To: Design
Subject: Kick-off, rubber track undercarriage

Builders of small robots and special machines keep asking us for tracks that they can bolt on. We will offer a rubber track undercarriage: a left and a right crawler unit, each with its own hydraulic travel drive. We plan 200 pairs a year.

**Duty**
- Payload 700 kg on the pair, including the host machine. The pair itself is to weigh no more than 330 kg.
- About 3 km/h, steering by track speed and turning on the spot.
- Climb a 25 degree slope at full load, and stay parked on it without oil pressure.
- Nominal ground pressure no more than 40 kPa.
- Cross kerbs: one side's whole weight on a single edge, doubled for shock.
- Survive a stall at relief pressure, in both directions.
- Outdoor work in mud, rain and gravel.

**Host**
- Flat side with four M12 fixings, 633 mm apart in length and 176 mm in height.
- Beside the drive, the host leaves a bay 75 mm deep inboard of that side.
- Oil: 20 L/min a side at 160 bar, relieved at 200 bar. Hoses are G3/8, with a G1/4 case drain.

**Size, each unit**
- Length up to 1,450 mm at any track adjustment, and height up to 400 mm.
- No more than 220 mm outboard of the host's side.

**Service**
- The track must be a standard size that dealers can supply.
- Take up at least 50 mm of growth in the track's length.
- One person adjusts the track with hand tools. A track change must not need the unit taken off the host.

We have the usual equipment of a machinery builder: cutting, bending, welding, machining, assembly and painting. Outside we can call on foundries, forges, moulders, heat treaters, platers, and hydraulic and rubber suppliers.

---

**What the ground and the oil ask for**

I plan on 270 kg for the pair. A fuller count of the pieces reaches about 299 kg, so the loads use 700 + 299 = 999 kg gross.

- Slope: 999 × 9.81 × sin 25° / 2 = 2.07 kN a side. At the track's 149 mm pitch radius that is 309 N m, or about 375 N m with rolling resistance at a tenth of the force square to the slope.
- Kerb: 999 × 9.81 / 2 × 2 = 9.8 kN on one wheel.
- Stall: 900 N m / 0.149 m = 6.0 kN in one run of track. In reverse both runs pull on the idler. I design for 12.6 kN there and 9 kN on the sprocket.

**Track and wheelbase**

A standard 180 × 72 track with 38 links suits the length. Thirteen sprocket teeth and a 250 mm idler, 912 mm apart, close the loop. The flat run is 812 mm, so the nominal pressure is 9,800 N / (2 × 0.812 × 0.18 m²) = 33.5 kPa.

**Choices that shape the unit**

| Question | Chosen | Alternative, and why it loses |
|---|---|---|
| Frame | Two side plates, 148 mm apart inside | One plate with overhung rollers: 9.8 kN × 74 mm = 725 N m, against 176 N m. The shafts grow from 20 to 32 mm for the same stress |
| Drive | Piston motor, 11.3 cm³, with 29.5:1 gearing inside the sprocket's drum | Direct slow motor of about 330 cm³: its shaft must carry the 9 kN pull, and brake and valve need extra room inboard |
| Bottom rollers | Three, 190 mm apart | Two leave 380 mm of belt unsupported. Four in the same length stand 127 mm apart, and they are 130 mm in diameter |
| Tensioner | Locked M20 screw | Grease cylinder and recoil spring: the spring must be preset above 12.6 kN or the idler gives way in reverse. I give up its shock relief for a short, simple unit, which gravel will not allow |
| Holding the idler | Screw with a lock plate, plus axle bolts until the axle slides | Axle bolts alone: 2 × 16.6 kN × 0.15 = 5 kN, and the stall pulls 12.6 kN |

**Carrying the drive from one side**

The outer plate starts 160 mm from the sprocket's axis, 7 mm beyond the tooth tips, so the drive hangs on the inner plate. The 9 kN pull acts 74 mm from that plate's face: 666 N m. A 9.53 mm motor plate doubles the 9.53 mm inner plate there. Through the host holes about 180 mm of height remains, giving 666,000 / (180 × 19.06² / 6) = 61 MPa nominal. One plate alone would see about 245 MPa.

Four pads, 16 mm high, carry the host. They hold its flat side 1.5 mm off the drive's screw heads and 9.5 mm off the track. On each unit both upper pads carry an M12 × 70 bolt with a nut, on which the unit hangs while the host's screws go into the lower two. On one bolt near its end a unit of up to 150 kg could swing down on the fitter. At the front no motor plate covers the pad's 20.3 mm hole, so a 6 mm washer, 30 mm across, carries the bolt's head there.

**Rollers that straddle the horns**

Three bottom rollers and one top roller are the same piece: 130 mm in diameter, with a 78 mm gap for horns 70 mm wide. Each runs on two sealed 6204 bearings. On a kerb the shaft sees 4.9 kN × 36 mm = 176 N m, or 225 MPa at 20 mm diameter. I take C45's yield as about 430 MPa.

Outside each bearing a lip seal runs on a hardened collar. The collar's flange covers the seal against mud, and the plate bolt clamps plate, collar and inner ring together.

**Pushing the idler, and letting the track off**

The axle slides in slots. A fork of two arms and a bridge pushes it. The screw turns in the bridge and threads into a boss on a thrust plate, whose ends lie loosely in a socket on each side plate, so both plates share the load. The thrust plate's weakest section, at its 25 mm hole, sees 6.3 kN × 69 mm / 3,100 mm³ = 140 MPa. The bridge, at its 16.5 mm hole, sees 6.3 kN × 70 mm / 2,840 mm³ = 155 MPa.

Normal travel is -18 to +32 mm. The horns are 26 mm high, and the idler must come back about 41 mm before they lift over it. The inner plate's slot therefore reaches back to -52 mm, usable with the outer plate off. There the fork passes the front roller by 1.15 mm and the front spacer by 1.8 mm.

**What the drive gives**

| | Needed per side | Available |
|---|---|---|
| Torque on the slope | 375 N m | 720 N m rated, 900 N m peak |
| Torque to turn on the spot, tracks 364 mm apart, sideways friction taken as 0.7 | (0.7 × 9,800 N × 812 / (4 × 364) + 490 N) × 0.149 m = 643 N m | The same |
| Parking brake | 309 N m | about 1,090 N m, supplier to confirm |
| Speed | about 3 km/h | 53 rpm × 0.936 m = 49.6 m/min, or 3.0 km/h |

At 53 rpm of the sprocket the motor swallows 17.7 L/min, which leaves about 12 % of the supply for leakage. The drum's bearings bear 129 mm apart, with the sprocket between their load points. Springs apply the brake when the host centres its valves.

**How 200 pairs a year are made**

| Pieces | Material | Process and what it asks |
|---|---|---|
| Outer, inner and motor plates | S355 | Laser cut; the drive's pilot is milled after welding |
| Fork arms, thrust stops, lock plate; guide strip | S355; S235 | Laser cut flat shapes; bolt holes drilled in jigs |
| Thrust plate, fork bridge | S355 | Sawn flat bar, drilled |
| Host pads, screw boss | S355 | Turned bar, tapped, welded on |
| Spacers, roller shafts, idler axle | C45 | Turned; the bright bar's own diameter stays between the ends |
| Collars | C45 | Turned; seal land hardened and ground |
| Tension screw | C45 | Turned from hexagon bar |
| Rollers, idler | Ductile iron | Sand cast with draft, then turned |
| Sprocket | 42CrMo4 | Sand cast with its teeth; hub milled, teeth hardened, pilot ground. A 17 mm web feeds the 22 mm rim as it freezes |

Track, drives, bearings, seals, circlips and fasteners are bought.

**Hoses**

The valve block's hose ports face up: two G3/8 for travel and two G1/4, either of which takes the drain. There is no wiring.

**Building it and working on it**

1. Weld the plates, the fork and the small assemblies. Bore the pilot, then paint with the seats masked.
2. Build the wheels on their shafts.
3. Bolt tensioner, rollers, spacers and drive to the inner plate.
4. With the idler at -52 mm, hook the track on. Screw the idler forward, fit the outer plate, set the tension, bolt on the guide strip with its lock plate and tighten the axle bolts.

To adjust, slacken the axle bolts, take out two bolts and draw out the guide strip with its lock plate. A 32 mm spanner then reaches the screw through the window. The lock fits every sixth of a turn, 0.42 mm.

**Check against the brief**

| Target | Verdict |
|---|---|
| 700 kg payload | Roller shafts hold, as 4.9 kN a side at rest is half their kerb load; frame to be tested, and the supplier must confirm the track in its 1,200 kg grade |
| Pair up to 330 kg | Not shown yet: I estimate 270 to 299 kg without the recoil springs, which may add 31 kg at most, and with it 3 % to the loads above; the springs' weight has to be worked out and the pair weighed |
| 3 km/h, turning on the spot | Met by rating; to be tested |
| 25° climb and parking | Met by rating; brake to be tested |
| 40 kPa | Met, 33.5 kPa |
| Kerb | Roller shafts hold, 225 MPa against a yield of 430 MPa, and so do their bearings, 4.9 kN of the 6.55 kN that a 6204 carries at rest; frame and idler to be tested, and the drive's supplier to confirm it under the sprocket |
| Stall | Met by calculation on a stiff host: 155 MPa in the bridge, where S355 yields at 345 MPa, and 6.3 of 7.8 kN on each idler bearing; to be tested |
| Mud, rain and gravel | Not met while a caught stone can overload the idler's bearings. Sealed wheels; life to be tested |
| Host fixings, oil and hoses | Met, if the host's side is no more than 18 mm thick at the upper bolts and leaves the front one 39 mm inboard of its face; the host's builder has still to be asked about both |
| Length 1,450 mm | Met, 1,288 mm with the idler fully forward; the recoil spring may add 162 mm at most |
| Height 400 mm | Met, 352 mm |
| 220 mm outboard | Met, 194 mm over the bolt heads |
| 75 mm bay | Met, 55 mm |
| 50 mm track growth | Met, 2 × 32 = 64 mm |
| Standard track, hand adjustment, change on the host | Track size met. Adjustment and change on the host not met where the host's side covers the idler's inboard bolt, which both need slack; the change also means unbolting the outer plate. The axle must slide unclamped in its slots, so that this bolt can stay tight; how it then holds collar and bearing has to be worked out |

Weak spots I accept, all but the first:

- With no recoil spring, a stone caught in the track can overload the idler's bearings. One preset just above 12.6 kN must go behind the idler, in a cage that holds it when the outer plate is off. At full stroke it must stay below the 2 × 7.8 = 15.6 kN that the idler's two 6205 bearings carry at rest; that stroke has to be worked out, and the spring costs length and weight.
- The host must be stiff. If its side lets the pads tilt, I estimate 260 MPa in the doubled plate beside the drive, which yields at 355 MPa.
- With the outer plate on, the spanner reaches the screw only from -12 mm forward.
- Thread locker must be renewed on every bolt that is undone.

Open points, not yet in the model that follows; both hold up its release:

- Recoil spring
- Sliding axle; until then its bolts are slackened and tightened as above

design.py (build123d, millimetres) builds the pieces and their assembly, and ends with product, the parts list, where each made piece names the folder of its shop programs. Its other words: bodies: what moves as one, the first standing still; joins: how the copies of a body hold; joints: a tree, each at 0 in the pose drawn; stops: copies that meet at the end of a range; loops: pins that close a linkage; couples: gears, screws, belts and cables; followers: pushed along until they touch; rolls: how it runs on the floor; springs: their two ends; order: each copy with the way it comes from, and how far; show: about six seconds of the product at work; along: threaded on before the wire is fixed; carries: the load of its use; yearly: how many are made in a year; spec: the ratings, loads, sizes and flows of such a product; drives: what moves each axis; tools: tool points with their payload. Part 1 of 3:

FILE: design.py
"""Rubber track undercarriage: two mirror-image crawler units, each with a hydraulic travel drive.

x runs across the tracks, y from the sprockets to the idlers, z up. Within a unit, u is the distance
inboard from the middle of its track; round pieces are built with z along u.
"""
import math
from functools import cache

from build123d import *

# ---- Layout of the pair
GAUGE = 364
AXLE_Z = 176
IDLER_Y = 912                      # closes a loop of 38 pitches
ROLLER_YS = (640, 450, 260)
TOP_ROLLER_Y = 350
ROLLER_OFFSET = 68                 # below and above the axle line
SPACER_YS = (685, 445, 205)
SPACER_RISE = 60
INSIDE = 148                       # between the side plates
WALL_U = INSIDE / 2
ROLLER_SPOTS = [(y, -ROLLER_OFFSET) for y in ROLLER_YS] + [(TOP_ROLLER_Y, ROLLER_OFFSET)]
SPACER_SPOTS = [(y, SPACER_RISE) for y in SPACER_YS]

# ---- Track, 180 x 72 x 38; heights count outward from its running face
TRACK_W, PITCH, LINKS = 180, 72, 38
BELT_T, EDGE_T, RUNWAY_W = 22, 12, 138
CORD_H, CORD_T, CORD_SPAN = 16, 1, (22, 76)
LUG_H, LUG_DRAFT, LUG_FOOT_H, LUG_FOOT_DRAFT, LUG_SINK = 21, 17, 5, 36, 2.9
LUG_TOP = [(22, 4), (22, -8), (30, -8), (33, -18), (40, -18), (43, -7), (55, -7), (66, 0), (78, 1), (78, 14), (66, 14), (55, 8), (44, 7), (37, 8), (30, 4)]
SIPE_XS, SIPE_W, SIPE_DEPTH = (31.5, 41.5, 51, 60.5, 70), 1, 0.8
FAN_GROOVES, FAN_SPREAD = 4, 1.9   # down each lug's outer end
CORE_PAD_W, CORE_PAD_L, CORE_PAD_H = 42, 26, 2.5      # over each core, between its lugs
SEAM_LINKS, SEAM_W = (0, 6, 13, 19, 25, 32), 1        # where the mould's segments meet
CHANNEL_W, CHANNEL_H = 28, 18
WINDOW_W, WINDOW_L, WINDOW_DEPTH = 32, 44, 2.5
WINDOW_SLIT = [(0, 9), (12, 18), (7, 0), (12, -18), (0, -9), (-12, -18), (-7, 0), (-12, 18)]
HORN_H, HORN_ROOT, HORN_TIP = 26, (12, 35, 42), (19, 25, 21)      # inner face, outer face, length
WING_SPAN, WING_L, WING_H = 136, 20, (9.8, 15.8)
BAR_L, BAR_PROUD, HORN_SINK = 18, 5, 1
BOW_R = 750                        # the stiff belt bows down to the idler
FIRST_LUG = -2.5                   # degrees round the drive end, from level toward the ground

# ---- Side plates
OUTER_T, INNER_T = 7.94, 9.53
PLATE_H, PLATE_END_Y, PLATE_NOSE_Y, PLATE_CORNER = 220, 160, 900, 30
SLOT_W, SLOT_FRONT_Y, SLOT_CORNER = 17, 988, 2
WINDOW_YS, WINDOW_H = (713, 787), 96
SPIGOT_D, SPIGOT_L, SPIGOT_HOLE = 15, 7, 15.3
MOTOR_RING_R = 115
MOTOR_PLATE_T, MOTOR_PLATE_END_Y, WELD_LAND, MOTOR_PLATE_BORE = 9.53, 180, 6, 167      # doubles the inner plate under the drive
MOTOR_SEAT_U = WALL_U - MOTOR_PLATE_T
HOST_YS, HOST_RISE, HOST_HOLE = (107, 740), 88, 13.5
HOST_SPOTS = [(y, way * HOST_RISE) for y in HOST_YS for way in (1, -1)]
HOST_PAD_D, HOST_PAD_H = 31.75, 16               # the host's side lies on the pads, clear of the bolt heads and the track
HOST_SPIGOT_D, HOST_SPIGOT_L, HOST_PAD_HOLE, HOST_PAD_MOUTH = 20, 9, 20.3, 0.3
HOST_U = WALL_U + INNER_T + HOST_PAD_H
HOST_BOLT_D, HOST_BOLT_PITCH, HOST_BOLT_L, HOST_WASHER_D, HOST_WASHER_T = 12, 1.75, 70, 30, 6

# ---- Tensioner
TRAVEL = (-18, 32)                 # within the outer plate's slot and window: back to slacken the track, forward as it stretches
# To change the track, the outer plate is unbolted. The idler then runs on back in the inner plate's slot, which reaches further back, and the horns lift over it.
CHANGE_TRAVEL = -52
ARM_T, ARM_PLAY, ARM_EYE_R, ARM_HOLE, ARM_THROAT = 6.35, 0.5, 40, 57.7, 26
ARM_U = WALL_U - ARM_PLAY - ARM_T
ARM_HEEL_R = 9                                   # round the strip's bolts, to pass under the front spacer
STRIP_H, STRIP_W, STRIP_T, FORK_BOLT_RISES, BOLT_HOLE = 95.25, 16, 9.53, (37, -37), 10.5
STRIP_Y = WINDOW_YS[1] - TRAVEL[1] - STRIP_W / 2
BRIDGE_Y, BRIDGE_T, BRIDGE_H, BRIDGE_HOLE = 767, 19.05, 63.5, 16.5      # drawn right back it clears the front roller
THRUST_Y, THRUST_T, THRUST_H, THRUST_HOLE = 545, 19.05, 76.2, 25
THRUST_REACH, THRUST_LEAD_IN = WALL_U - 0.5, 2
STOP_T, STOP_WALL, STOP_PLAY = 9.53, 12, 0.8      # a socket on each side plate; the thrust plate finds its own seat in both
SCREW_D, SCREW_PITCH, SCREW_L, SCREW_RUN_OUT, SCREW_CENTRE = 20, 2.5, 155, 6, 5      # M20, with a centre hole in its tail
SCREW_FLATS, SCREW_HEX_L, SCREW_WASHER_T = 31.75, 40, 3      # with the strip off, a 32 mm spanner takes it through the window
LOCK_T, LOCK_H, LOCK_TIP_U, LOCK_PLAY, LOCK_LEAD_IN = 6.35, 50, 12, 0.8, 2      # on the back of the strip; its jaws keep the hexagon from turning
LOCK_Y = STRIP_Y - STRIP_W / 2
ARM_NOTCH_L, ARM_NOTCH_H = 13, 52                # passes the lock plate and its weld
NOSE_D, NOSE_L, NOSE_PLAY, NOSE_CLIP = 16, 26, 0.2, (15.2, 1.1, 1)      # DIN 471 groove diameter, groove width, ring
NOSE_CLIP_Z = SCREW_WASHER_T + BRIDGE_T + NOSE_PLAY
BOSS_D, BOSS_L, BOSS_SPIGOT_D, BOSS_SPIGOT_L, BOSS_THREAD_L, BOSS_BORE = 34.925, 68, 24.8, 15, 30, 21
AXLE_SPIGOT_D = 16.5

# ---- Wheels, shafts and spacers
ROLLER_D, ROLLER_W, ROLLER_GAP, WAIST_D = 130, 132, 78, 64      # gap and waist
RECESS_D, RECESS_DEPTH = 80, 11
FLANK_DRAFT, WAIST_FILLET = 7, 6
IDLER_D, IDLER_W, IDLER_RIM, IDLER_WALL = 250, 130, 17, 7       # walls
RIB_D, RIB_W, GROOVE_D = 240, 21, 192
HUB_D, HUB_W, DISH_DRAFT = 70, 110, 2
GRIP_D, GRIP_L = 219, 9                          # turned inside one rim, for the chuck
RIM_CHAMFER, LEAD_IN = 2, 1
ROLLER_BEARING, IDLER_BEARING = (20, 47, 14), (25, 52, 15)      # 6204 and 6205, sealed, C3
ROLLER_CLIP, IDLER_CLIP = (49.5, 1.85, 1.75), (55, 2.15, 2)     # DIN 472 groove diameter, groove width, ring
CLIP_U, SEAL_W, SEAL_GRIP = 45, 7, 0.2           # ISO 6194 seals are this much oversize
SEAT_GRIP, SHAFT_PLAY = 0.02, 0.012              # seats to N7, as the outer rings turn under load; shafts to g6, as the inner rings stand still
ROLLER_SHOULDER_D, IDLER_SHOULDER_D = 28.575, 31.75      # between the bearings
ROLLER_COLLAR, IDLER_COLLAR = (30, 50.8), (35, 57.15)    # the seal's land, and the flange that covers the seal and bears on the side plate
COLLAR_PLAY, COLLAR_LEAD_IN, COLLAR_RELIEF = 0.2, (1.25, 2.5), (0.3, 1.1)
FLANGE_U, SHAFT_SHORT = HUB_W / 2 + 1, 0.5       # a shaft's step stands off the plate, so that its bolt clamps collar and inner ring
SPACER_D = 28.575
BOLT_D, TAP_DRILL, THREAD_DEPTH, DRILL_DEPTH = 10, 8.5, 28, 34  # M10, depths
BOLT_L, FORK_BOLT_L = 30, 20
WASHER_D, WASHER_T = 28, 4                       # DIN 6340, stiff enough to bridge the idler's slot
SPRING_WASHER_T, SMALL_WASHER_T, CAP_WASHER_T = 2.2, 2, 2.5      # DIN 127, ISO 7089, DIN 7980

# ---- Sprocket
TEETH = 13
ROOT_R, TIP_R, TIP_L, SEAT_R, SEAT_ANGLE = 128, 153, 7, 16, 60
TOOTH_W, TIP_W, TAPER_R = 22, 11, 136
WEB_T, WEB_R = 17, 118                           # the web feeds the toothed rim from the hub as the casting freezes
SPROCKET_HUB_D, SPROCKET_HUB_U = 206, -25
PILOT_D, PILOT_PLAY = 165, 0.06
SPROCKET_SCREWS, SPROCKET_PCD, SPROCKET_HOLE, SPROCKET_SCREW_L = 9, 185, 11, 50
MOTOR_SCREWS, MOTOR_PCD, MOTOR_HOLE, MOTOR_SCREW_L = 8, 192, 13, 35
MOTOR_ANGLES = [(k + 0.5) * 360 / MOTOR_SCREWS for k in range(MOTOR_SCREWS)]

# ---- Travel drive, outside
DRUM_D, DRUM_FACE_U, DRUM_STEP_U = 160, -91, -63
DRUM_FLANGE_D, DRUM_FLANGE_U, SKIRT_D, SEAL_U = 202, (TOOTH_W / 2, 26), 176, 50
COVER_D, COVER_U = 144, (-90.5, -79)
OIL_PLUG_R, OIL_PLUG_ANGLES, OIL_PLUG_D = 53, (69, 194), 35
PANELS, PANEL_W, PANEL_DEPTH, PANEL_TILT = [(31, 6, 36), (-22, -7, 36), (15, -45, 24)], 9, 0.8, 105      # sunk in the cover: x, y, length
MOTOR_FLANGE_D, MOTOR_FLANGE_U = 214, SEAL_U + 0.5
BLOCK_U = (92, 104, 152)                         # joint, flange face, back face
BLOCK_FLANGE = [(23, -78.5), (71, -41), (68, 30), (54, 50), (46, 68), (7, 81.5)]
BLOCK_W, BLOCK_TOP, BLOCK_WAIST, BLOCK_FOOT_W, BLOCK_BOTTOM = 140, 47, -22, 104, -61
BLOCK_SCREW_R, BLOCK_SCREW_ANGLES, BLOCK_SCREW_U = 72, (59, 90, 121, 210, 255, 285, 330), 97
SPOOL_U, PORT_X, DRAIN_SPOTS = 119, 21, ((-54, 134), (54, 116))
GAUGE_PLUG_Y, GAUGE_PLUG_U = -39, 135
LABEL_W, LABEL_H, LABEL_T, LABEL_Y, RIVET_X, SPARE_RIVET_Y = 60, 28, 0.8, 22, 26.5, -5
G38, G14, PIPE_PITCH, PLUG_L = 16.7, 13.2, 1.34, 8.5            # ISO 228 pipe threads
G38_RING, G14_RING, CAP_RING, PLUG_CORD, PLUG_SEAT = 18, 14.5, 26, 2, 1.5      # an O-ring in a recess under each plug and cap

# ---- Travel drive, inside
MODULE, RING, SUN_1, SUN_2, BACKLASH = 1.5, 87, 15, 25, 0.12
PLANET_1, PLANET_2 = (RING - SUN_1) // 2, (RING - SUN_2) // 2
ORBIT_1, ORBIT_2 = MODULE * (SUN_1 + PLANET_1) / 2, MODULE * (SUN_2 + PLANET_2) / 2
ANGLES_1, ANGLES_2 = (90, 210, 330), (45, 135, 225, 315)
STAGE_1_U, CARRIER_U, STAGE_2_U = (-72, -58), (-57, -47), (-40, -16)
POST_1_D, POST_2_D, NEEDLE_T, SHIM_T = 16, 20, 3, 1
RACE_D = 25                                      # a ring of 60 HRC on each iron post carries the needles
MAIN_BEARING, MAIN_BEARING_US, CONTACT_ANGLE = (110, 140, 16), (-8, 16), 40      # 71822 angular contact, back to back: they bear 129 apart
SPINDLE_THREAD_D, SPINDLE_NUT_D, SPINDLE_NUT_T = 108, 122, 6.5  # M108 x 1.5; it preloads the pair against their spacers
FRONT_BEARING, FRONT_BEARING_U = (20, 42, 12), 10               # 6004
REAR_BEARING = (15, 32, 9)                       # 6002
PISTONS, PISTON_D, PISTON_R, SWASH = 9, 12, 24, 13              # 11.3 cm3 a turn
BALL_U, BALL_D, PAD_DROP, PAD_T, GUIDE_R = 42, 9, 7, 2.5, 15.5
PAD_D, PAD_POCKET_D, SLIPPER_NECK_D, OIL_WAY_D = 15, 8.8, 11, 1.2      # the oil under a slipper carries 94 % of its piston's thrust
BARREL_D, BARREL_U, CASE_D, CASE_FLOOR_U = 68, (52, 88), 78, 24
NECK_D, SPLINE_L, SPRING_FLOOR_U = 25, 17, 62    # the block's spline is centred on the plane of the pistons' balls
KIDNEY_W, KIDNEY_ARC, PORT_ARC, SEAL_LAND, LAND_H = 4.5, 150, 28, 2, 0.6      # the film on the lands carries 93 % of the block's thrust
BRAKE_U, BRAKE_DISCS, BRAKE_LEAF_T, PACK_D, BRAKE_LIFT = 56, 3, 1.5, 92, 1      # six faces hold 1090 N m at the sprocket
PACK_END_U = BRAKE_U + (2 * BRAKE_DISCS + 1) * BRAKE_LEAF_T
BRAKE_D, BRAKE_BORE, BRAKE_STEP_U, TAB_W = 100, 118, 78, 10     # 6.2 bar lifts the piston
BRAKE_SPRINGS, BRAKE_SPRING_R, BRAKE_SPRING_L = 8, 43, 16       # 1.8 wire, 20 long when free: 190 N each
WIRE_D, WIRE_U, COVER_RING_U, OIL_PLUG_HEAD = 2.5, -86.5, -82, 3
WIRE_HOLE_D, WIRE_HOLE_ANGLE = 3, 125            # the cover's wire is fed in through the drum's rim
FACE_SEAL_R, SEAL_RING_U, CASE_RING_R, SHAFT_SEAL = 75, 6.5, 63, (20, 35, 7)
SEAL_RAMP, SEAL_BAND, SEAL_RELIEF = 20, 2.5, 0.2 # wedged between ramps, the rubber rings press the face seal's lapped bands together
PIN_D, PIN_L, SWASH_PIN_X, VALVE_PIN_Y = 4, 8, 30, 24
SHAFT_END_U, SUN_SPLINE, BARREL_SPLINE = -12, (11, 14, 3), (16, 20, 4)      # ISO 14
SNAP_T, GUIDE_L, OIL_FILM = 1.2, 6, 0.02
SUN_RING, CARRIER_RECESS_D, CARRIER_RECESS_DEPTH = (38, 44), 47, 3      # a snap ring on each side holds the carrier on the second sun
SUN_RING_US = (CARRIER_U[0] + CARRIER_RECESS_DEPTH - SNAP_T, CARRIER_U[1])
BRAKE_RING_US = (73.5, 86)
RELEASE_Y, RELEASE_D, RELEASE_RING = -71, 2.5, (5, 1.5)         # the brake's oil way where it crosses the joint

# ---- Counterbalance valve; x runs from the middle of the spool toward either cap
# Oil at a port passes that side's check valve to the motor, and its pilot jet to that end of the spool. As the spool moves over, it shuts
# the brake's vent at 2 mm, opens the port to the brake at 2.75 and the motor's return at 3 (7 bar), and stops on the far cap at 6.
SPOOL_D, SPOOL_L, SPOOL_STROKE, SPOOL_PLUG_L = 16, 108, 6, 6
GALLERY_D, PORT_GALLERY, MOTOR_GALLERY, PORT_D, FEED_D, KIDNEY_DEPTH = 21, (13, 25), (30.5, 41), 8, 7, 8
PORT_GROOVE, METERING_X, CHECK_GROOVE = (8.5, 25.5), 27.5, (31.5, 41)      # on the spool
VENT_D, BRAKE_HOLE_X = 2, 4.5
PILOT_WAY_D, JET_D = 2.5, 0.8
CHECK_SEAT_X, CHECK_SEAT_D, CHECK_BORE, CHECK_HOLE_X, CHECK_LIFT = 30, 6, 9, 34, 4
POPPET_L, POPPET_FLOOR = 9, 3.5
CAP_THREAD_D, CAP_THREAD_L, CAP_FLOOR = 24, 12, 6
SPRING_SEAT_D, SPRING_SEAT_T = 18.5, 1.5
MAIN_SPACER_T = MAIN_BEARING_US[1] - MAIN_BEARING_US[0] - MAIN_BEARING[2]
PLANET_1_RATIO = (1 + RING / SUN_2) * RING / PLANET_1           # on their carrier, for one turn of the drum
MOTOR_RATIO = 1 - (1 + RING / SUN_1) * (1 + RING / SUN_2)      # -29.5

RUN_R = ROLLER_OFFSET + ROLLER_D / 2             # the running face, from the sprocket's axis
DRUM_TURN = 90 + FIRST_LUG + 2 * 360 / TEETH      # from upright to the sprocket's first seat
UP = (Align.CENTER, Align.CENTER, Align.MIN)
DOWN = (Align.CENTER, Align.CENTER, Align.MAX)


# ---------------------------------------------------------------- sketches

def tan(degrees):
    return math.tan(math.radians(degrees))


def polar(radius, degrees):
    return radius * math.cos(math.radians(degrees)), radius * math.sin(math.radians(degrees))


def section(*corners):
    """Half section of a round piece; a corner is (radius, z) or (radius, z, fillet)."""
    with BuildSketch(Plane.XZ) as sketch:
        Polygon(*[corner[:2] for corner in corners], align=None)
        for r, z, radius in [corner for corner in corners if len(corner) == 3]:
            fillet(sketch.vertices().sort_by_distance((r, z, 0))[0], radius)
    return sketch.sketch


def both_ends(*corners):
    """The corners of one half of a symmetric section, then their mirror images."""
    return [*corners, *[(r, -z, *rest) for r, z, *rest in reversed(corners)]]


def teeth(count, z, thinning=BACKLASH, addendum=1, dedendum=1.25):
    """Outline of a 20 degree involute gear at height z, with a tooth on +x."""
    pitch_r = MODULE * count / 2
    base_r, tip_r, root_r = pitch_r * math.cos(math.radians(20)), pitch_r + addendum * MODULE, pitch_r - dedendum * MODULE

    def involute(r):
        angle = math.acos(min(base_r / r, 1))
        return math.degrees(math.tan(angle) - angle)

    def half(r):
        return 90 / count - math.degrees(thinning / 2 / pitch_r) + involute(pitch_r) - involute(r)

    flank = (max(base_r, root_r), (max(base_r, root_r) + tip_r) / 2, tip_r)
    edges = []
    for k in range(count):
        middle, step = k * 360 / count, 360 / count
        rise, fall = ([polar(r, middle + way * half(r)) for r in flank] for way in (-1, 1))
        foot = polar(root_r, middle + half(root_r))
        edges += [Edge.make_three_point_arc(*rise), Edge.make_line(rise[2], fall[2]), Edge.make_three_point_arc(*fall),
                  Edge.make_line(foot, polar(root_r, middle + step - half(root_r)))]
        if root_r < base_r:
            edges += [Edge.make_line(fall[0], foot), Edge.make_line(polar(root_r, middle - half(root_r)), rise[0])]
    return Pos(0, 0, z) * Face(Wire(edges))


def splines(minor, major, width, z):
    """Six straight-sided splines at height z."""
    with BuildSketch(Plane.XY.offset(z)) as sketch:
        for angle in (0, 60, 120):
            Rectangle(major + 1, width, rotation=angle)
        Circle(minor / 2)
        Circle(major / 2, mode=Mode.INTERSECT)
    return sketch.sketch


def hexagon(flats, z):
    with BuildSketch(Plane.XY.offset(z)) as sketch:
        RegularPolygon(flats / 2, 6, major_radius=False)
    return sketch.sketch


def kidney(middle, arc, z):
    """A port on the pistons' circle at height z, so many degrees long over its round ends."""
    sweep = arc - math.degrees(KIDNEY_W / PISTON_R)
    with BuildSketch(Plane.XY.offset(z)) as sketch:
        with BuildLine(mode=Mode.PRIVATE):
            line = CenterArc((0, 0), PISTON_R, middle - sweep / 2, sweep)
        SlotArc(line, KIDNEY_W)
    return sketch.sketch


def drilling(start, end, diameter):
    """An oil way between two points."""
    way = Vector(end) - Vector(start)
    return Solid.make_cylinder(diameter / 2, way.length, Plane(start, z_dir=way))


def tapped_hole(z, way, depth=DRILL_DEPTH, thread=THREAD_DEPTH):
    """Section of a countersunk blind M10 hole that enters at z and runs in the direction way."""
    corners = [(0, 0), (BOLT_D / 2 + 0.5, 0), (BOLT_D / 2, 0.5), (BOLT_D / 2, thread), (TAP_DRILL / 2, thread),
               (TAP_DRILL / 2, depth), (0, depth + TAP_DRILL / 2 * tan(20))]
    return section(*[(r, z + way * h) for r, h in corners])


# ---------------------------------------------------------------- track

BOW = math.asin(math.sqrt((BOW_R - IDLER_D / 2) ** 2 - (BOW_R - RUN_R) ** 2) / (BOW_R - IDLER_D / 2))
RUN_L = IDLER_Y - (BOW_R - IDLER_D / 2) * math.sin(BOW)
# The running face from the drive end, along the ground and back: (radius, angle), or (0, length)
HALF_LOOP = [(RUN_R, math.pi / 2), (0, RUN_L), (BOW_R, BOW), (IDLER_D / 2, math.pi / 2 - BOW)]
LOOP = HALF_LOOP + HALF_LOOP[::-1]
LEGS = [(radius + CORD_H) * size if radius else size for radius, size in LOOP]


def on_track(distance):
    """The plane on the running face, z outward, so far along the cords from the drive end."""
    point, angle, left = Vector(0, -RUN_R, 0), math.pi, distance % sum(LEGS)

    def outward(a):
        return Vector(0, math.cos(a), math.sin(a))

    for (radius, size), leg in zip(LOOP, LEGS):
        share = min(max(left / leg, 0), 1) * size
        if radius:
            point += (outward(angle + share) - outward(angle)) * radius
            angle += share
        else:
            point += outward(angle + math.pi / 2) * share
        left -= leg
    return Plane(point, x_dir=(1, 0, 0), z_dir=outward(angle))


def stations(shift=0):
    """One place for each link; shifted by half a pitch they are the windows."""
    first = math.radians(FIRST_LUG) * (RUN_R + CORD_H)
    return [on_track(first + (k + shift) * sum(LEGS) / LINKS).location for k in range(LINKS)]


def oval(low, high, x):
    """The band between two heights all round the track, seen from the side at x."""
    def outline(height):
        marks = [sum(LEGS[:k]) for k in range(len(LEGS) + 1)]
        edges = []
        for a, b in ((1, 2), (2, 3), (3, 5), (5, 6), (6, 7), (7, 1)):
            start, end = marks[a], marks[b] + (b < a) * sum(LEGS)
            points = [on_track(s).from_local_coords((x, 0, height)) for s in (start, (start + end) / 2, end)]
            edges.append(Edge.make_three_point_arc(*points) if LOOP[a][0] else Edge.make_line(points[0], points[2]))
        return Wire(edges)
    return Face(outline(high), [outline(low)])


def tread_lugs():
    """The two lugs of one link, and the pad between them."""
    knee = Plane.XY.offset(BELT_T + LUG_FOOT_H)
    (tip_x, tip_start), (_, tip_end) = LUG_TOP[8:10]
    flank = Plane((tip_x, (tip_start + tip_end) / 2, BELT_T + LUG_H), x_dir=(0, 1, 0), z_dir=(1, 0, tan(LUG_DRAFT)))
    with BuildSketch(flank) as fan:
        for k in range(FAN_GROOVES):
            top = (k + 0.5 - FAN_GROOVES / 2) * (tip_end - tip_start) / FAN_GROOVES
            Polygon((top - SIPE_W / 2, -2), (top * FAN_SPREAD - SIPE_W / 2, LUG_FOOT_H - LUG_H), (top * FAN_SPREAD + SIPE_W / 2, LUG_FOOT_H - LUG_H),
                    (top + SIPE_W / 2, -2), align=None)
    with BuildPart() as lugs:
        with BuildSketch(knee) as outline:
            Polygon(*LUG_TOP, align=None)
            offset(amount=(LUG_H - LUG_FOOT_H) * tan(LUG_DRAFT), kind=Kind.INTERSECTION)
        extrude(amount=LUG_H - LUG_FOOT_H)
        draft(lugs.faces().filter_by(Axis.Z, reverse=True), knee, LUG_DRAFT)
        with BuildPart() as foot:
            extrude(outline.sketch, -LUG_FOOT_H - LUG_SINK)
            draft(foot.faces().filter_by(Axis.Z, reverse=True).sort_by(Axis.X)[1:], knee, LUG_FOOT_DRAFT)
        with Locations(Location((0, -9, BELT_T + LUG_H), (7, 0, 0))):      # the spur falls away a little
            Box(TRACK_W, PITCH, LUG_H, align=UP, mode=Mode.SUBTRACT)
        with Locations(*[(x, 0, BELT_T + LUG_H) for x in SIPE_XS]):
            Box(SIPE_W, PITCH, 2 * SIPE_DEPTH, mode=Mode.SUBTRACT)
        extrude(fan.sketch, SIPE_DEPTH, both=True, mode=Mode.SUBTRACT)
        mirror(about=Plane.YZ)
        with BuildSketch(Plane.YZ):
            with Locations((0, BELT_T - 1)):
                Trapezoid(CORE_PAD_L, CORE_PAD_H + 1, 50, align=(Align.CENTER, Align.MIN))
        extrude(amount=CORE_PAD_W / 2, both=True)
    return lugs.part


def tread_windows():
    """The recesses between the links, each with the slit that the sprocket's tooth opens."""
    with BuildSketch(Plane.XY.offset(CHANNEL_H - 2)) as recess:
        RectangleRounded(WINDOW_W, WINDOW_L, 4)
    with BuildSketch(Plane.XY.offset(CHANNEL_H - 2)) as slit:
        Polygon(*WINDOW_SLIT[::-1], align=None)
    with BuildPart() as windows:
        extrude([(place * recess.sketch).face() for place in stations(0.5)], BELT_T / 2)
        extrude(oval(BELT_T - WINDOW_DEPTH, BELT_T + 2, 0), WINDOW_W, both=True, mode=Mode.INTERSECT)
        extrude([(place * slit.sketch).face() for place in stations(0.5)], BELT_T / 2)
    return windows.part


def track_core():
    """One forged core: two guide horns, the wings under the cords, and the bar that the sprocket drives."""
    with BuildPart() as core:
        with BuildSketch(Plane.XZ):
            Polygon((HORN_ROOT[0] + 5, WING_H[0]), (HORN_ROOT[0], HORN_SINK), (HORN_TIP[0], -HORN_H), (HORN_TIP[1], -HORN_H),
                    (HORN_TIP[1] + 3, -4), (HORN_ROOT[1], HORN_SINK), (HORN_TIP[1], WING_H[0]), align=None)
        extrude(amount=PITCH / 2, both=True)
        with BuildSketch(Plane.YZ) as side:
            Polygon((0, WING_H[0]), (0, -HORN_H), (HORN_TIP[2] / 2, -HORN_H), (HORN_ROOT[2] / 2, HORN_SINK), (WING_L / 2, WING_H[0]), align=None)
            chamfer(side.vertices().group_by(Axis.Y)[0].sort_by(Axis.X)[-1], 2.5)
            mirror(about=Plane.YZ)
        extrude(amount=WING_SPAN / 2, mode=Mode.INTERSECT)
        with Locations((HORN_ROOT[0], 0, WING_H[0])):
            Box(WING_SPAN / 2 - HORN_ROOT[0], WING_L, WING_H[1] - WING_H[0], align=(Align.MIN, Align.CENTER, Align.MIN))
        mirror(about=Plane.YZ)
        with BuildSketch(Plane.YZ):
            with Locations((0, BAR_L / 2 - BAR_PROUD)):
                Circle(BAR_L / 2)
                Rectangle(BAR_L, CHANNEL_H + 0.5 + BAR_PROUD - BAR_L / 2, align=(Align.CENTER, Align.MIN))
        extrude(amount=CHANNEL_W / 2 + 1.5, both=True)
    return core.part


@cache
def make_track_carcass():
    core = track_core()
    with BuildPart() as carcass:
        for way in (1, -1):
            extrude(oval(CORD_H - CORD_T / 2, CORD_H + CORD_T / 2, way * sum(CORD_SPAN) / 2), (CORD_SPAN[1] - CORD_SPAN[0]) / 2, both=True)
        with Locations(*stations()):
            add(core, clean=False)
    return carcass.part


def make_track():
    lugs, windows, carcass = tread_lugs(), tread_windows(), make_track_carcass()
    with BuildPart() as track:
        extrude(oval(0, BELT_T, 0), TRACK_W / 2, both=True)
        for end in (0, -1):
            edge = track.faces().sort_by(Axis.X)[end]
            chamfer(edge.inner_wires()[0].edges(), BELT_T - EDGE_T, (TRACK_W - RUNWAY_W) / 2, reference=edge)
        extrude(oval(-1, CHANNEL_H, 0), CHANNEL_W / 2, both=True, mode=Mode.SUBTRACT)
        with Locations(*[stations(0.5)[k] * Pos(0, 0, BELT_T) for k in SEAM_LINKS]):
            Box(TRACK_W + 2, SEAM_W, SEAM_W, mode=Mode.SUBTRACT)
        add(windows, clean=False, mode=Mode.SUBTRACT)
        add(carcass, clean=False, mode=Mode.SUBTRACT)
        with Locations(*stations()):
            add(lugs, clean=False)
    return track.part


# ---------------------------------------------------------------- frame
# The plates lie with x along the unit, from the sprocket's axis, and y up.

def plate_openings(back, front):
    """What both side plates have: spigot holes, and a slot that ends at front, in which the idler goes so far back."""
    rear = IDLER_Y + back - AXLE_SPIGOT_D / 2
    with BuildSketch() as sketch:
        with Locations(*ROLLER_SPOTS, *SPACER_SPOTS):
            Circle(SPIGOT_HOLE / 2)
        with Locations(((rear + front) / 2, 0)):
            RectangleRounded(front - rear, SLOT_W, SLOT_CORNER)
    return sketch.sketch


def make_outer_plate():
    openings = plate_openings(TRAVEL[0], SLOT_FRONT_Y)
    with BuildPart() as plate:
        with BuildSketch() as outline:
            with Locations((PLATE_END_Y, 0)):
                Rectangle(PLATE_NOSE_Y - PLATE_END_Y, PLATE_H, align=(Align.MIN, Align.CENTER))
            fillet(outline.vertices().group_by(Axis.X)[0], PLATE_CORNER)
            with Locations((PLATE_NOSE_Y, 0)):
                Circle(PLATE_H / 2)
            add(openings, mode=Mode.SUBTRACT)
            with Locations((sum(WINDOW_YS) / 2, 0)):
                Rectangle(WINDOW_YS[1] - WINDOW_YS[0], WINDOW_H, mode=Mode.SUBTRACT)
        extrude(amount=OUTER_T)
    return plate.part


def make_inner_plate():
    openings = plate_openings(CHANGE_TRAVEL, IDLER_Y + TRAVEL[1] + AXLE_SPIGOT_D / 2)      # the slot's front end stops the idler
    with BuildPart() as plate:
        with BuildSketch():
            Circle(MOTOR_RING_R)
            Rectangle(PLATE_NOSE_Y, PLATE_H, align=(Align.MIN, Align.CENTER))
            with Locations((PLATE_NOSE_Y, 0)):
                Circle(PLATE_H / 2)
            add(openings, mode=Mode.SUBTRACT)
            Circle(PILOT_D / 2, mode=Mode.SUBTRACT)
            with Locations(*[polar(MOTOR_PCD / 2, angle) for angle in MOTOR_ANGLES]):
                Circle(MOTOR_HOLE / 2, mode=Mode.SUBTRACT)
            with Locations(*HOST_SPOTS):
                Circle(HOST_PAD_HOLE / 2, mode=Mode.SUBTRACT)
        extrude(amount=INNER_T)
    return plate.part


def make_motor_plate():
    with BuildPart() as plate:
        with BuildSketch() as outline:
            Rectangle(MOTOR_PLATE_END_Y, PLATE_H - 2 * WELD_LAND, align=(Align.MIN, Align.CENTER))
            fillet(outline.vertices().group_by(Axis.X)[-1], PLATE_CORNER)
            Circle(MOTOR_RING_R - WELD_LAND)
            Circle(MOTOR_PLATE_BORE / 2, mode=Mode.SUBTRACT)
            with Locations(*[polar(MOTOR_PCD / 2, angle) for angle in MOTOR_ANGLES]):
                Circle(MOTOR_HOLE / 2, mode=Mode.SUBTRACT)
            with Locations(*HOST_SPOTS[:2]):
                Circle(HOST_HOLE / 2, mode=Mode.SUBTRACT)
        extrude(amount=MOTOR_PLATE_T)
    return plate.part


def make_host_pad():
    r, spigot, hole = HOST_PAD_D / 2, HOST_SPIGOT_D / 2, HOST_BOLT_D / 2
    with BuildPart() as pad:
        revolve(section((hole, -HOST_SPIGOT_L), (spigot - 0.5, -HOST_SPIGOT_L), (spigot, 0.5 - HOST_SPIGOT_L), (spigot, 0), (r, 0), (r, HOST_PAD_H - 0.5),
                        (r - 0.5, HOST_PAD_H), (hole + HOST_PAD_MOUTH, HOST_PAD_H), (hole, HOST_PAD_H - HOST_PAD_MOUTH)), Axis.Z)
    return pad.part


def make_thrust_plate():
    with BuildPart() as bar:
        Box(THRUST_T, THRUST_H, 2 * THRUST_REACH)
        chamfer(bar.faces().sort_by(Axis.X)[0].edges().filter_by(Axis.Y), THRUST_LEAD_IN)
        Cylinder(THRUST_HOLE / 2, THRUST_T, rotation=(0, 90, 0), mode=Mode.SUBTRACT)
    return bar.part


def make_thrust_stop():
    width, height = THRUST_T + STOP_PLAY, THRUST_H + STOP_PLAY
    with BuildPart() as stop:
        with BuildSketch():
            RectangleRounded(width + 2 * STOP_WALL, height + 2 * STOP_WALL, STOP_WALL / 2)
            Rectangle(width, height, mode=Mode.SUBTRACT)
        extrude(amount=STOP_T)
    return stop.part


def shaft_corners(diameter, spigot_d, shoulder_d=None, shoulder_u=None):
    """One half of a bar that stands between the plates, from the middle of its end."""
    end, step = WALL_U + SPIGOT_L, WALL_U - SHAFT_SHORT * bool(shoulder_d)
    corners = [(0, end), (spigot_d / 2 - 0.5, end), (spigot_d / 2, end - 0.5), (spigot_d / 2, step),
               (diameter / 2 - 0.5, step), (diameter / 2, step - 1)]
    return corners + [(diameter / 2, shoulder_u), (shoulder_d / 2, shoulder_u)] if shoulder_d else corners


SPACER_CORNERS = shaft_corners(SPACER_D, SPIGOT_D)
ROLLER_SHAFT_CORNERS = shaft_corners(ROLLER_BEARING[0] - SHAFT_PLAY, SPIGOT_D, ROLLER_SHOULDER_D, CLIP_U - ROLLER_BEARING[2])
IDLER_AXLE_CORNERS = shaft_corners(IDLER_BEARING[0] - SHAFT_PLAY, AXLE_SPIGOT_D, IDLER_SHOULDER_D, CLIP_U - IDLER_BEARING[2])


def tapped_bar(corners):
    with BuildPart() as bar:
        revolve(section(*both_ends(*corners)), Axis.Z)
        for way in (1, -1):
            revolve(tapped_hole(way * (WALL_U + SPIGOT_L), -way), Axis.Z, mode=Mode.SUBTRACT)
    return bar.part


def make_spacer():
    return tapped_bar(SPACER_CORNERS)


def make_roller_shaft():
    return tapped_bar(ROLLER_SHAFT_CORNERS)


def make_idler_axle():
    return tapped_bar(IDLER_AXLE_CORNERS)


def end_collar(bearing, collar):
    """It stands between a bearing's inner ring and the side plate; the seal runs on its hard, ground land."""
    bore, land, rim = (bearing[0] + COLLAR_PLAY) / 2, collar[0] / 2, collar[1] / 2
    (lead_r, lead_l), (relief_r, relief_l) = COLLAR_LEAD_IN, COLLAR_RELIEF
    with BuildPart() as part:
        revolve(section((bore + 0.5, CLIP_U), (land - lead_r, CLIP_U), (land, CLIP_U + lead_l), (land, FLANGE_U - relief_l),
                        (land - relief_r, FLANGE_U - relief_l), (land - relief_r, FLANGE_U), (rim, FLANGE_U), (rim, WALL_U - 0.5), (rim - 0.5, WALL_U),
                        (bore, WALL_U), (bore, CLIP_U + 0.5)), Axis.Z)
    return part.part


def make_roller_collar():
    return end_collar(ROLLER_BEARING, ROLLER_COLLAR)


def make_idler_collar():
    return end_collar(IDLER_BEARING, IDLER_COLLAR)


# ---------------------------------------------------------------- tensioner

def make_fork_arm():
    """The idler's axle goes in by the throat, and its collar then fills the eye."""
    bolts, heel = STRIP_Y - IDLER_Y, FORK_BOLT_RISES[0] + ARM_HEEL_R
    with BuildPart() as arm:
        with BuildSketch() as outline:
            Polygon((bolts - ARM_HEEL_R, -heel), (bolts + ARM_HEEL_R, -heel), (0, -ARM_EYE_R), (0, ARM_EYE_R), (bolts + ARM_HEEL_R, heel),
                    (bolts - ARM_HEEL_R, heel), align=None)
            fillet(outline.vertices().group_by(Axis.X)[0], ARM_HEEL_R)
            with BuildLine():
                CenterArc((0, 0), ARM_EYE_R, -90, 180)
                Line((0, ARM_EYE_R), (0, -ARM_EYE_R))
            make_face()
            Circle(ARM_HOLE / 2, mode=Mode.SUBTRACT)
            Rectangle(2 * ARM_EYE_R, ARM_THROAT, align=(Align.MIN, Align.CENTER), mode=Mode.SUBTRACT)
            with Locations((bolts - ARM_HEEL_R, 0)):
                RectangleRounded(2 * ARM_NOTCH_L, ARM_NOTCH_H, SLOT_CORNER, mode=Mode.SUBTRACT)
            with Locations(*[(bolts, rise) for rise in FORK_BOLT_RISES]):
                Circle(BOLT_D / 2, mode=Mode.SUBTRACT)
        extrude(amount=ARM_T)
    return arm.part


def make_guide_strip():
    with BuildPart() as strip:
        with BuildSketch():
            SlotOverall(STRIP_H, STRIP_W, rotation=90)
        extrude(amount=STRIP_T)
        with Locations(*[(0, rise, STRIP_T) for rise in FORK_BOLT_RISES]):
            Hole(BOLT_HOLE / 2)
    return strip.part


def make_lock_plate():
    """It lies about the tension screw's axis, with x along u."""
    seat = hexagon(SCREW_FLATS + LOCK_PLAY, 0)
    with BuildPart() as lock:
        with BuildSketch() as outline:
            with Locations((LOCK_TIP_U, 0)):
                Rectangle(ARM_U + ARM_T + LOCK_TIP_U, LOCK_H, align=(Align.MAX, Align.CENTER))
            add(seat, mode=Mode.SUBTRACT)
            Rectangle(LOCK_TIP_U, SCREW_FLATS + LOCK_PLAY, align=(Align.MIN, Align.CENTER), mode=Mode.SUBTRACT)
            chamfer(outline.vertices().group_by(Axis.X)[-1], LOCK_LEAD_IN)
        extrude(amount=LOCK_T)
    return lock.part


def make_fork_bridge():
    with BuildPart() as bridge:
        Box(BRIDGE_T, BRIDGE_H, 2 * ARM_U)
        Cylinder(BRIDGE_HOLE / 2, BRIDGE_T, rotation=(0, 90, 0), mode=Mode.SUBTRACT)
    return bridge.part


def make_tension_screw():
    """In one piece: the thread, the hexagon that pushes the fork, and the nose that turns in its bridge."""
    r, nose, tail, groove = SCREW_D / 2, NOSE_D / 2, -SCREW_HEX_L - SCREW_L, NOSE_CLIP[0] / 2
    with BuildPart() as screw:
        extrude(hexagon(SCREW_FLATS, 0), -SCREW_HEX_L)
        revolve(section((0, tail + SCREW_CENTRE), (SCREW_CENTRE * tan(30), tail), (r - 2, tail), (r, tail + 2),
                        (r, 0), (nose, 0), (nose, NOSE_CLIP_Z), (groove, NOSE_CLIP_Z),
                        (groove, NOSE_CLIP_Z + NOSE_CLIP[1]), (nose, NOSE_CLIP_Z + NOSE_CLIP[1]), (nose, NOSE_L - 1), (nose - 1, NOSE_L), (0, NOSE_L)), Axis.Z)
    return screw.part


BOSS_CORNERS = [(BOSS_D / 2 - 1, BOSS_L), (BOSS_D / 2, BOSS_L - 1), (BOSS_D / 2, 0), (BOSS_SPIGOT_D / 2, 0),
                (BOSS_SPIGOT_D / 2, 0.5 - BOSS_SPIGOT_L), (BOSS_SPIGOT_D / 2 - 0.5, -BOSS_SPIGOT_L)]


def make_screw_boss():
    relief = BOSS_L - BOSS_THREAD_L
    with BuildPart() as boss:
        revolve(section(*BOSS_CORNERS, (BOSS_BORE / 2, -BOSS_SPIGOT_L), (BOSS_BORE / 2, relief), (SCREW_D / 2, relief + (BOSS_BORE - SCREW_D) / 2 * tan(20)),
                        (SCREW_D / 2, BOSS_L - 0.5), (SCREW_D / 2 + 0.5, BOSS_L)), Axis.Z)
    return boss.part


# ---------------------------------------------------------------- wheels

def bore_corners(bearing, clip, clip_u, hub_u):
    """One half of a wheel's bore, from the middle out: bearing seat, circlip groove, seal seat."""
    r = (bearing[1] - SEAT_GRIP) / 2
    return [(r, clip_u), (clip[0] / 2, clip_u), (clip[0] / 2, clip_u + clip[1]), (r, clip_u + clip[1]),
            (r, hub_u - LEAD_IN), (r + LEAD_IN / 2, hub_u)]


ROLLER_HUB_U = ROLLER_W / 2 - RECESS_DEPTH
ROLLER_BORE = bore_corners(ROLLER_BEARING, ROLLER_CLIP, CLIP_U, ROLLER_HUB_U)
WAIST_U = ROLLER_GAP / 2 - (ROLLER_D - WAIST_D) / 2 * tan(FLANK_DRAFT)
IDLER_BORE = bore_corners(IDLER_BEARING, IDLER_CLIP, CLIP_U, HUB_W / 2)


def make_roller():
    r, face = ROLLER_D / 2, ROLLER_W / 2
    with BuildPart() as roller:
        revolve(section(*both_ends(
            *ROLLER_BORE, (RECESS_D / 2 - 2, ROLLER_HUB_U, 1), (RECESS_D / 2, face),
            (r - RIM_CHAMFER, face), (r, face - RIM_CHAMFER),
            (r, ROLLER_GAP / 2), (WAIST_D / 2, WAIST_U, WAIST_FILLET))), Axis.Z)
    return roller.part


def idler_dish(hub_u, rim_u):
    """The cast hollow of one side of the idler, from the end of the hub to the edge of the rim."""
    rim_r, drum_r, cheek_u, web_u = IDLER_D / 2 - IDLER_RIM, GROOVE_D / 2 - IDLER_WALL, ROLLER_GAP / 2 + IDLER_WALL, IDLER_WALL / 2
    lean = tan(DISH_DRAFT)
    return [(HUB_D / 2 - (hub_u - HUB_W / 2) * lean, hub_u), (HUB_D / 2 + (HUB_W / 2 - web_u) * lean, web_u, 5),
            (drum_r - (cheek_u - web_u) * lean, web_u, 5), (drum_r, cheek_u, 6),
            (rim_r - (IDLER_W / 2 - cheek_u) * lean, cheek_u, 4), (rim_r + (rim_u - IDLER_W / 2) * lean, rim_u)]


def idler_groove(tread_r, rib_r):
    """The cast groove for one row of horns, from the tread to the rib."""
    return [(tread_r, ROLLER_GAP / 2), (GROOVE_D / 2, ROLLER_GAP / 2 - 1, 4), (GROOVE_D / 2, RIB_W / 2, 4), (rib_r, RIB_W / 2 - 1)]


def make_idler():
    r, face = IDLER_D / 2, IDLER_W / 2
    with BuildPart() as idler:
        revolve(section(*both_ends(
            *IDLER_BORE, *idler_dish(HUB_W / 2, face),
            (r - RIM_CHAMFER, face), (r, face - RIM_CHAMFER), *idler_groove(r, RIB_D / 2))), Axis.Z)
        with Locations((0, 0, -face)):
            Cylinder(GRIP_D / 2, GRIP_L, align=UP, mode=Mode.SUBTRACT)
    return idler.part


def sprocket_outline():
    """The teeth, with a seat for a track core on +x."""
    step, tip = 360 / TEETH, math.degrees(TIP_L / 2 / TIP_R)
    seat = Vector(ROOT_R + SEAT_R, 0) + Vector(*polar(SEAT_R, 180 - SEAT_ANGLE))
    with BuildSketch() as sketch:
        with BuildLine():
            for k in range(TEETH):
                def spot(x, y):
                    return Vector(x, y).rotate(Axis.Z, k * step)
                valley = ThreePointArc(spot(seat.X, -seat.Y), spot(ROOT_R, 0), spot(seat.X, seat.Y))
                TangentArc(valley @ 0, spot(*polar(TIP_R, tip - step / 2)), tangent=-(valley % 0))
                TangentArc(valley @ 1, spot(*polar(TIP_R, step / 2 - tip)), tangent=valley % 1)
                Line(spot(*polar(TIP_R, step / 2 - tip)), spot(*polar(TIP_R, step / 2 + tip)))
        make_face()
    return sketch.sketch


def sprocket_rim(hub_u, seat_u):
    """The cast section of the sprocket, from the hub's outer face round the teeth to its seat."""
    hub_r, web, side, end = SPROCKET_HUB_D / 2, WEB_T / 2, TOOTH_W / 2, TIP_R + 1
    return [(hub_r - 1, hub_u), (hub_r, -web, 3), (WEB_R, -web, 3), (WEB_R + 4, -side), (TAPER_R, -side), (end, -TIP_W / 2),
            (end, TIP_W / 2), (TAPER_R, side), (WEB_R + 4, side), (WEB_R, web, 3), (hub_r, web, 3), (hub_r - 1, seat_u)]

def make_sprocket():
    outline, bore, seat = sprocket_outline(), PILOT_D / 2, DRUM_FLANGE_U[0]
    with BuildPart() as sprocket:
        revolve(section((bore, SPROCKET_HUB_U), *sprocket_rim(SPROCKET_HUB_U, seat), (bore + LEAD_IN, seat), (bore, seat - LEAD_IN)), Axis.Z)
        extrude(outline, -2 * SPROCKET_HUB_U, both=True, mode=Mode.INTERSECT)
        with PolarLocations(SPROCKET_PCD / 2, SPROCKET_SCREWS):
            Hole(SPROCKET_HOLE / 2)
    return sprocket.part


# ---------------------------------------------------------------- travel drive: gear case

def seal_ramp(radius, depth):
    """The radius of a face seal's ramp so far from the lapped faces, from its radius at the rubber ring."""
    return radius - (depth - SEAL_RING_U) * tan(SEAL_RAMP)


def make_drum():
    """Its ring gear is nitrided."""
    r, pilot, bore, seat = DRUM_D / 2, (PILOT_D - PILOT_PLAY) / 2, MAIN_BEARING[1] / 2, COVER_D / 2
    gear_r, clear_r = MODULE * (RING / 2 - 1) - 1, MODULE * (RING / 2 + 1.25) + 0.5
    clip_u = MAIN_BEARING_US[1] + MAIN_BEARING[2]
    with BuildPart() as drum:
        revolve(section(
            (seat + 1, DRUM_FACE_U), (r, DRUM_FACE_U, 2), (r, DRUM_STEP_U), (pilot - 1, DRUM_STEP_U), (pilot, DRUM_STEP_U + 1),
            (pilot, DRUM_FLANGE_U[0]), (DRUM_FLANGE_D / 2, DRUM_FLANGE_U[0]), (DRUM_FLANGE_D / 2, DRUM_FLANGE_U[1]),
            (pilot + 2, DRUM_FLANGE_U[1]), (SKIRT_D / 2 - 4, SEAL_U - 0.5),
            (seal_ramp(FACE_SEAL_R, 0.5), SEAL_U - 0.5), (seal_ramp(FACE_SEAL_R, 11), SEAL_U - 11),
            (bore, SEAL_U - 11), (bore, clip_u + 3), (bore + 2, clip_u + 3), (bore + 2, clip_u), (bore, clip_u),
            (bore, MAIN_BEARING_US[0]), (clear_r, MAIN_BEARING_US[0]), (clear_r, STAGE_2_U[1] + 1), (gear_r, STAGE_2_U[1] + 1),
            (gear_r, STAGE_1_U[0] - 2), (clear_r, STAGE_1_U[0] - 2), (clear_r, COVER_U[1]), (seat, COVER_U[1]),
            (seat, WIRE_U + WIRE_D / 2), (seat + WIRE_D / 2, WIRE_U + WIRE_D / 2), (seat + WIRE_D / 2, WIRE_U - WIRE_D / 2),
            (seat, WIRE_U - WIRE_D / 2), (seat, DRUM_FACE_U + 1)), Axis.Z)
        extrude(teeth(RING, STAGE_1_U[0] - 3, -BACKLASH, 1.25, 1), STAGE_2_U[1] - STAGE_1_U[0] + 5, dir=(0, 0, 1), mode=Mode.SUBTRACT)
        with Locations((0, 0, DRUM_FLANGE_U[0])), PolarLocations(SPROCKET_PCD / 2, SPROCKET_SCREWS):
            Cylinder(BOLT_D / 2, DRUM_FLANGE_U[1] - DRUM_FLANGE_U[0] + 0.01, align=UP, mode=Mode.SUBTRACT)
        with Locations(Rot(0, 0, WIRE_HOLE_ANGLE) * Pos(seat, 0, WIRE_U)):      # on a tangent to the wire's groove
            Cylinder(WIRE_HOLE_D / 2, r, rotation=(-90, 0, 0), align=UP, mode=Mode.SUBTRACT)
    return drum.part


def make_gear_cover():
    r, (face, back) = COVER_D / 2 - 0.05, COVER_U
    with BuildPart() as cover:
        revolve(section(
            (0, face), (r - 1.5, face), (r, face + 1.5), (r, WIRE_U - WIRE_D / 2), (r - WIRE_D / 2, WIRE_U - WIRE_D / 2),
            (r - WIRE_D / 2, WIRE_U + WIRE_D / 2), (r, WIRE_U + WIRE_D / 2), (r, COVER_RING_U - 1.7), (r - 1.95, COVER_RING_U - 1.7),
            (r - 1.95, COVER_RING_U + 1.7), (r, COVER_RING_U + 1.7), (r, back), (12, back), (11, back + 3), (0, back + 3)), Axis.Z)
        with Locations(*[(*polar(OIL_PLUG_R, angle), face) for angle in OIL_PLUG_ANGLES]):
            Cylinder(OIL_PLUG_D / 2 + 0.8, OIL_PLUG_HEAD, align=UP, mode=Mode.SUBTRACT)
            Cylinder(G38_RING / 2 + PLUG_CORD, OIL_PLUG_HEAD + PLUG_SEAT, align=UP, mode=Mode.SUBTRACT)
            Cylinder(G38 / 2, back - face, align=UP, mode=Mode.SUBTRACT)
        for x, y, length in PANELS:
            with Locations((x, y, face)):
                Box(length, PANEL_W, 2 * PANEL_DEPTH, rotation=(0, 0, PANEL_TILT), mode=Mode.SUBTRACT)
    return cover.part


def socket_plug(head_d, head_t, thread_d, length, key):
    with BuildPart() as plug:
        revolve(section((0, -length), (thread_d / 2 - 0.6, -length), (thread_d / 2, 0.6 - length), (thread_d / 2, 0), (head_d / 2, 0),
                        (head_d / 2, head_t - 0.5), (head_d / 2 - 0.5, head_t), (0, head_t)), Axis.Z)
        extrude(hexagon(key, head_t), -6, mode=Mode.SUBTRACT)
    return plug.part


def ring(bore, outside, width, edge=0):
    with BuildPart() as part:
        Cylinder(outside / 2, width, align=UP)
        if edge:
            chamfer(part.edges().filter_by(GeomType.CIRCLE), edge)
        Hole(bore / 2)
    return part.part


def o_ring(bore, cord):
    with BuildPart() as part:
        Torus((bore + cord) / 2, cord / 2)
    return part.part


def split_ring(bore, outside, width, gap):
    with BuildPart() as part:
        add(ring(bore, outside, width))
        Box(outside, gap, width, align=(Align.MIN, Align.CENTER, Align.MIN), mode=Mode.SUBTRACT)
    return part.part


def make_cover_wire():
    with BuildPart() as wire:
        with BuildSketch(Plane.XZ):
            with Locations((COVER_D / 2, 0)):
                Circle(WIRE_D / 2 - 0.05)
        revolve(axis=Axis.Z, revolution_arc=355)
    return wire.part


def make_face_seal_ring():
    rim, ramp = FACE_SEAL_R - 2, FACE_SEAL_R - 5
    with BuildPart() as seal:
        revolve(section((63, SEAL_RELIEF), (rim - SEAL_BAND, 0), (rim, 0), (rim, 2), (seal_ramp(ramp, 2), 2), (seal_ramp(ramp, 9.5), 9.5),
                        (FACE_SEAL_R - 8, 9.5), (FACE_SEAL_R - 8, 3), (63, 2)), Axis.Z)
    return seal.part


def main_bearing_ring(inner):
    """One ring of an angular-contact bearing; the inner ring's high shoulder is at z = 0."""
    bore, outside, width = MAIN_BEARING
    middle, edge = (bore + outside) / 4 + 0.05 * (not inner), (bore if inner else outside) / 2
    rise = (outside - bore) / 10
    run = rise / tan(CONTACT_ANGLE)
    with BuildPart() as race:
        revolve(section((edge, 0), (middle + rise, 0), (middle + rise, width / 2 - run), (middle - rise, width / 2 + run), (middle - rise, width), (edge, width)), Axis.Z)
    return race.part


def make_spindle_nut():
    with BuildPart() as nut:
        add(ring(SPINDLE_THREAD_D, SPINDLE_NUT_D, SPINDLE_NUT_T))
        with PolarLocations(SPINDLE_NUT_D / 2, 4):      # slots for the wrench
            Box(6, 8, SPINDLE_NUT_T, mode=Mode.SUBTRACT)
    return nut.part


def gear(count, start, end, bore):
    with BuildPart() as wheel:
        extrude(teeth(count, start), end - start, dir=(0, 0, 1))
        Hole(bore / 2)
    return wheel.part


def make_input_sun():
    with BuildPart() as sun:
        extrude(teeth(SUN_1, STAGE_1_U[0] - 1), STAGE_1_U[1] - STAGE_1_U[0] + 1.5, dir=(0, 0, 1))
        revolve(section((0, COVER_U[1] + 3.2), (7, COVER_U[1] + 3.2), (7, SHAFT_END_U), (0, SHAFT_END_U)), Axis.Z)
        extrude(splines(*SUN_SPLINE, SHAFT_END_U), 18)
    return sun.part


def make_second_sun():
    wheel, groove = gear(SUN_2, CARRIER_U[0], STAGE_2_U[1] + SHIM_T - 0.2, 14.2), ring(*SUN_RING, SNAP_T)
    with BuildPart() as sun:
        add(wheel)
        with Locations(*[(0, 0, u) for u in SUN_RING_US]):
            add(groove, mode=Mode.SUBTRACT)
    return sun.part


def post(diameter, start, end):
    """Section of a planet's post that stands from start, with a snap-ring groove beyond the planet's end."""
    r, groove = diameter / 2, end - SHIM_T
    return section((0, start), (r, start), (r, groove), (r - 0.5, groove), (r - 0.5, groove - SNAP_T), (r, groove - SNAP_T), (r, groove - 3), (0, groove - 3))


def make_carrier():
    with BuildPart() as pin:
        revolve(post(POST_1_D, CARRIER_U[0], STAGE_1_U[0]), Axis.Z)
    with BuildPart() as carrier:
        with BuildSketch(Plane.XY.offset(CARRIER_U[0])):
            Circle(ORBIT_1 + 14)
        extrude(amount=CARRIER_U[1] - CARRIER_U[0])
        extrude(teeth(SUN_2, CARRIER_U[0], 0, 1.1, 1.1), CARRIER_U[1] - CARRIER_U[0], dir=(0, 0, 1), mode=Mode.SUBTRACT)
        with Locations((0, 0, CARRIER_U[0])):
            Cylinder(CARRIER_RECESS_D / 2, CARRIER_RECESS_DEPTH, align=UP, mode=Mode.SUBTRACT)
        with Locations(*[polar(ORBIT_1, angle) for angle in ANGLES_1]):
            add(pin.part)
    return carrier.part


# ---------------------------------------------------------------- travel drive: motor

SWASH_PLANE = Pos(0, 0, BALL_U) * Rot(SWASH, 0, 0)      # through the centres of the pistons' balls
SLIPPER_R = PISTON_R * (1 + 1 / math.cos(math.radians(SWASH))) / 2


def make_motor_housing():
    spindle, pilot, nose, joint = MAIN_BEARING[0] / 2, (PILOT_D - PILOT_PLAY) / 2, STAGE_2_U[1] + SHIM_T, BLOCK_U[0]
    thread_r, thread_end, shoulder = SPINDLE_THREAD_D / 2, MAIN_BEARING_US[0] + 0.5, MAIN_BEARING_US[1] + MAIN_BEARING[2]
    seal_u, pack_mouth = FRONT_BEARING_U - 9, PACK_END_U + BRAKE_LIFT + 0.5
    with BuildPart() as pin:
        revolve(post(POST_2_D, nose, STAGE_2_U[0]), Axis.Z)
    with BuildPart() as housing:
        revolve(section(
            (13, nose), (thread_r, nose), (thread_r, thread_end), (spindle, thread_end + 1),
            (spindle, shoulder), (spindle + 4, shoulder), (spindle + 6, SEAL_U + 11), (seal_ramp(FACE_SEAL_R, 11), SEAL_U + 11),
            (seal_ramp(FACE_SEAL_R, MOTOR_FLANGE_U - SEAL_U), MOTOR_FLANGE_U), (MOTOR_FLANGE_D / 2, MOTOR_FLANGE_U),
            (MOTOR_FLANGE_D / 2, MOTOR_SEAT_U), (pilot, MOTOR_SEAT_U), (pilot, joint - 1.5), (pilot - 1.5, joint),
            (CASE_RING_R + 1.7, joint), (CASE_RING_R + 1.7, joint - 2), (CASE_RING_R - 1.7, joint - 2), (CASE_RING_R - 1.7, joint),
            (BRAKE_BORE / 2, joint), (BRAKE_BORE / 2, BRAKE_STEP_U), (BRAKE_D / 2, BRAKE_STEP_U), (BRAKE_D / 2, pack_mouth),
            (PACK_D / 2, pack_mouth), (PACK_D / 2, BRAKE_U), (CASE_D / 2, BRAKE_U),
            (CASE_D / 2, CASE_FLOOR_U), (FRONT_BEARING[1] / 2, CASE_FLOOR_U), (FRONT_BEARING[1] / 2, FRONT_BEARING_U),
            (SHAFT_SEAL[1] / 2, FRONT_BEARING_U), (SHAFT_SEAL[1] / 2, seal_u), (13, seal_u)), Axis.Z)
        with Locations(*[polar(ORBIT_2, angle) for angle in ANGLES_2]):
            add(pin.part)
        with Locations(*[(*polar(MOTOR_PCD / 2, angle), MOTOR_FLANGE_U - 0.01) for angle in MOTOR_ANGLES]):
            Cylinder(6, MOTOR_SEAT_U - MOTOR_FLANGE_U + 0.02, align=UP, mode=Mode.SUBTRACT)
        with Locations(*[(*polar(BLOCK_SCREW_R, angle), joint) for angle in BLOCK_SCREW_ANGLES]):
            Cylinder(4, 19, align=DOWN, mode=Mode.SUBTRACT)
        with Locations(*[(way * SWASH_PIN_X, 0, CASE_FLOOR_U) for way in (1, -1)]):
            Cylinder(PIN_D / 2, PIN_L / 2, align=DOWN, mode=Mode.SUBTRACT)
        with Locations((0, 0, BRAKE_U)):      # notches for the tabs of the brake plates, open into the piston's bore
            for angle in (0, 90):
                Box(BRAKE_D - 0.8, TAB_W + 0.4, pack_mouth - BRAKE_U, rotation=(0, 0, angle), align=UP, mode=Mode.SUBTRACT)
        with Locations((0, RELEASE_Y, joint)):
            Cylinder(RELEASE_RING[0] / 2 + RELEASE_RING[1], 0.75 * RELEASE_RING[1], align=DOWN, mode=Mode.SUBTRACT)
        add(drilling((0, RELEASE_Y - 1, joint), (0, 1.5 - BRAKE_BORE / 2, BRAKE_STEP_U + 0.5), RELEASE_D), mode=Mode.SUBTRACT)
    return housing.part
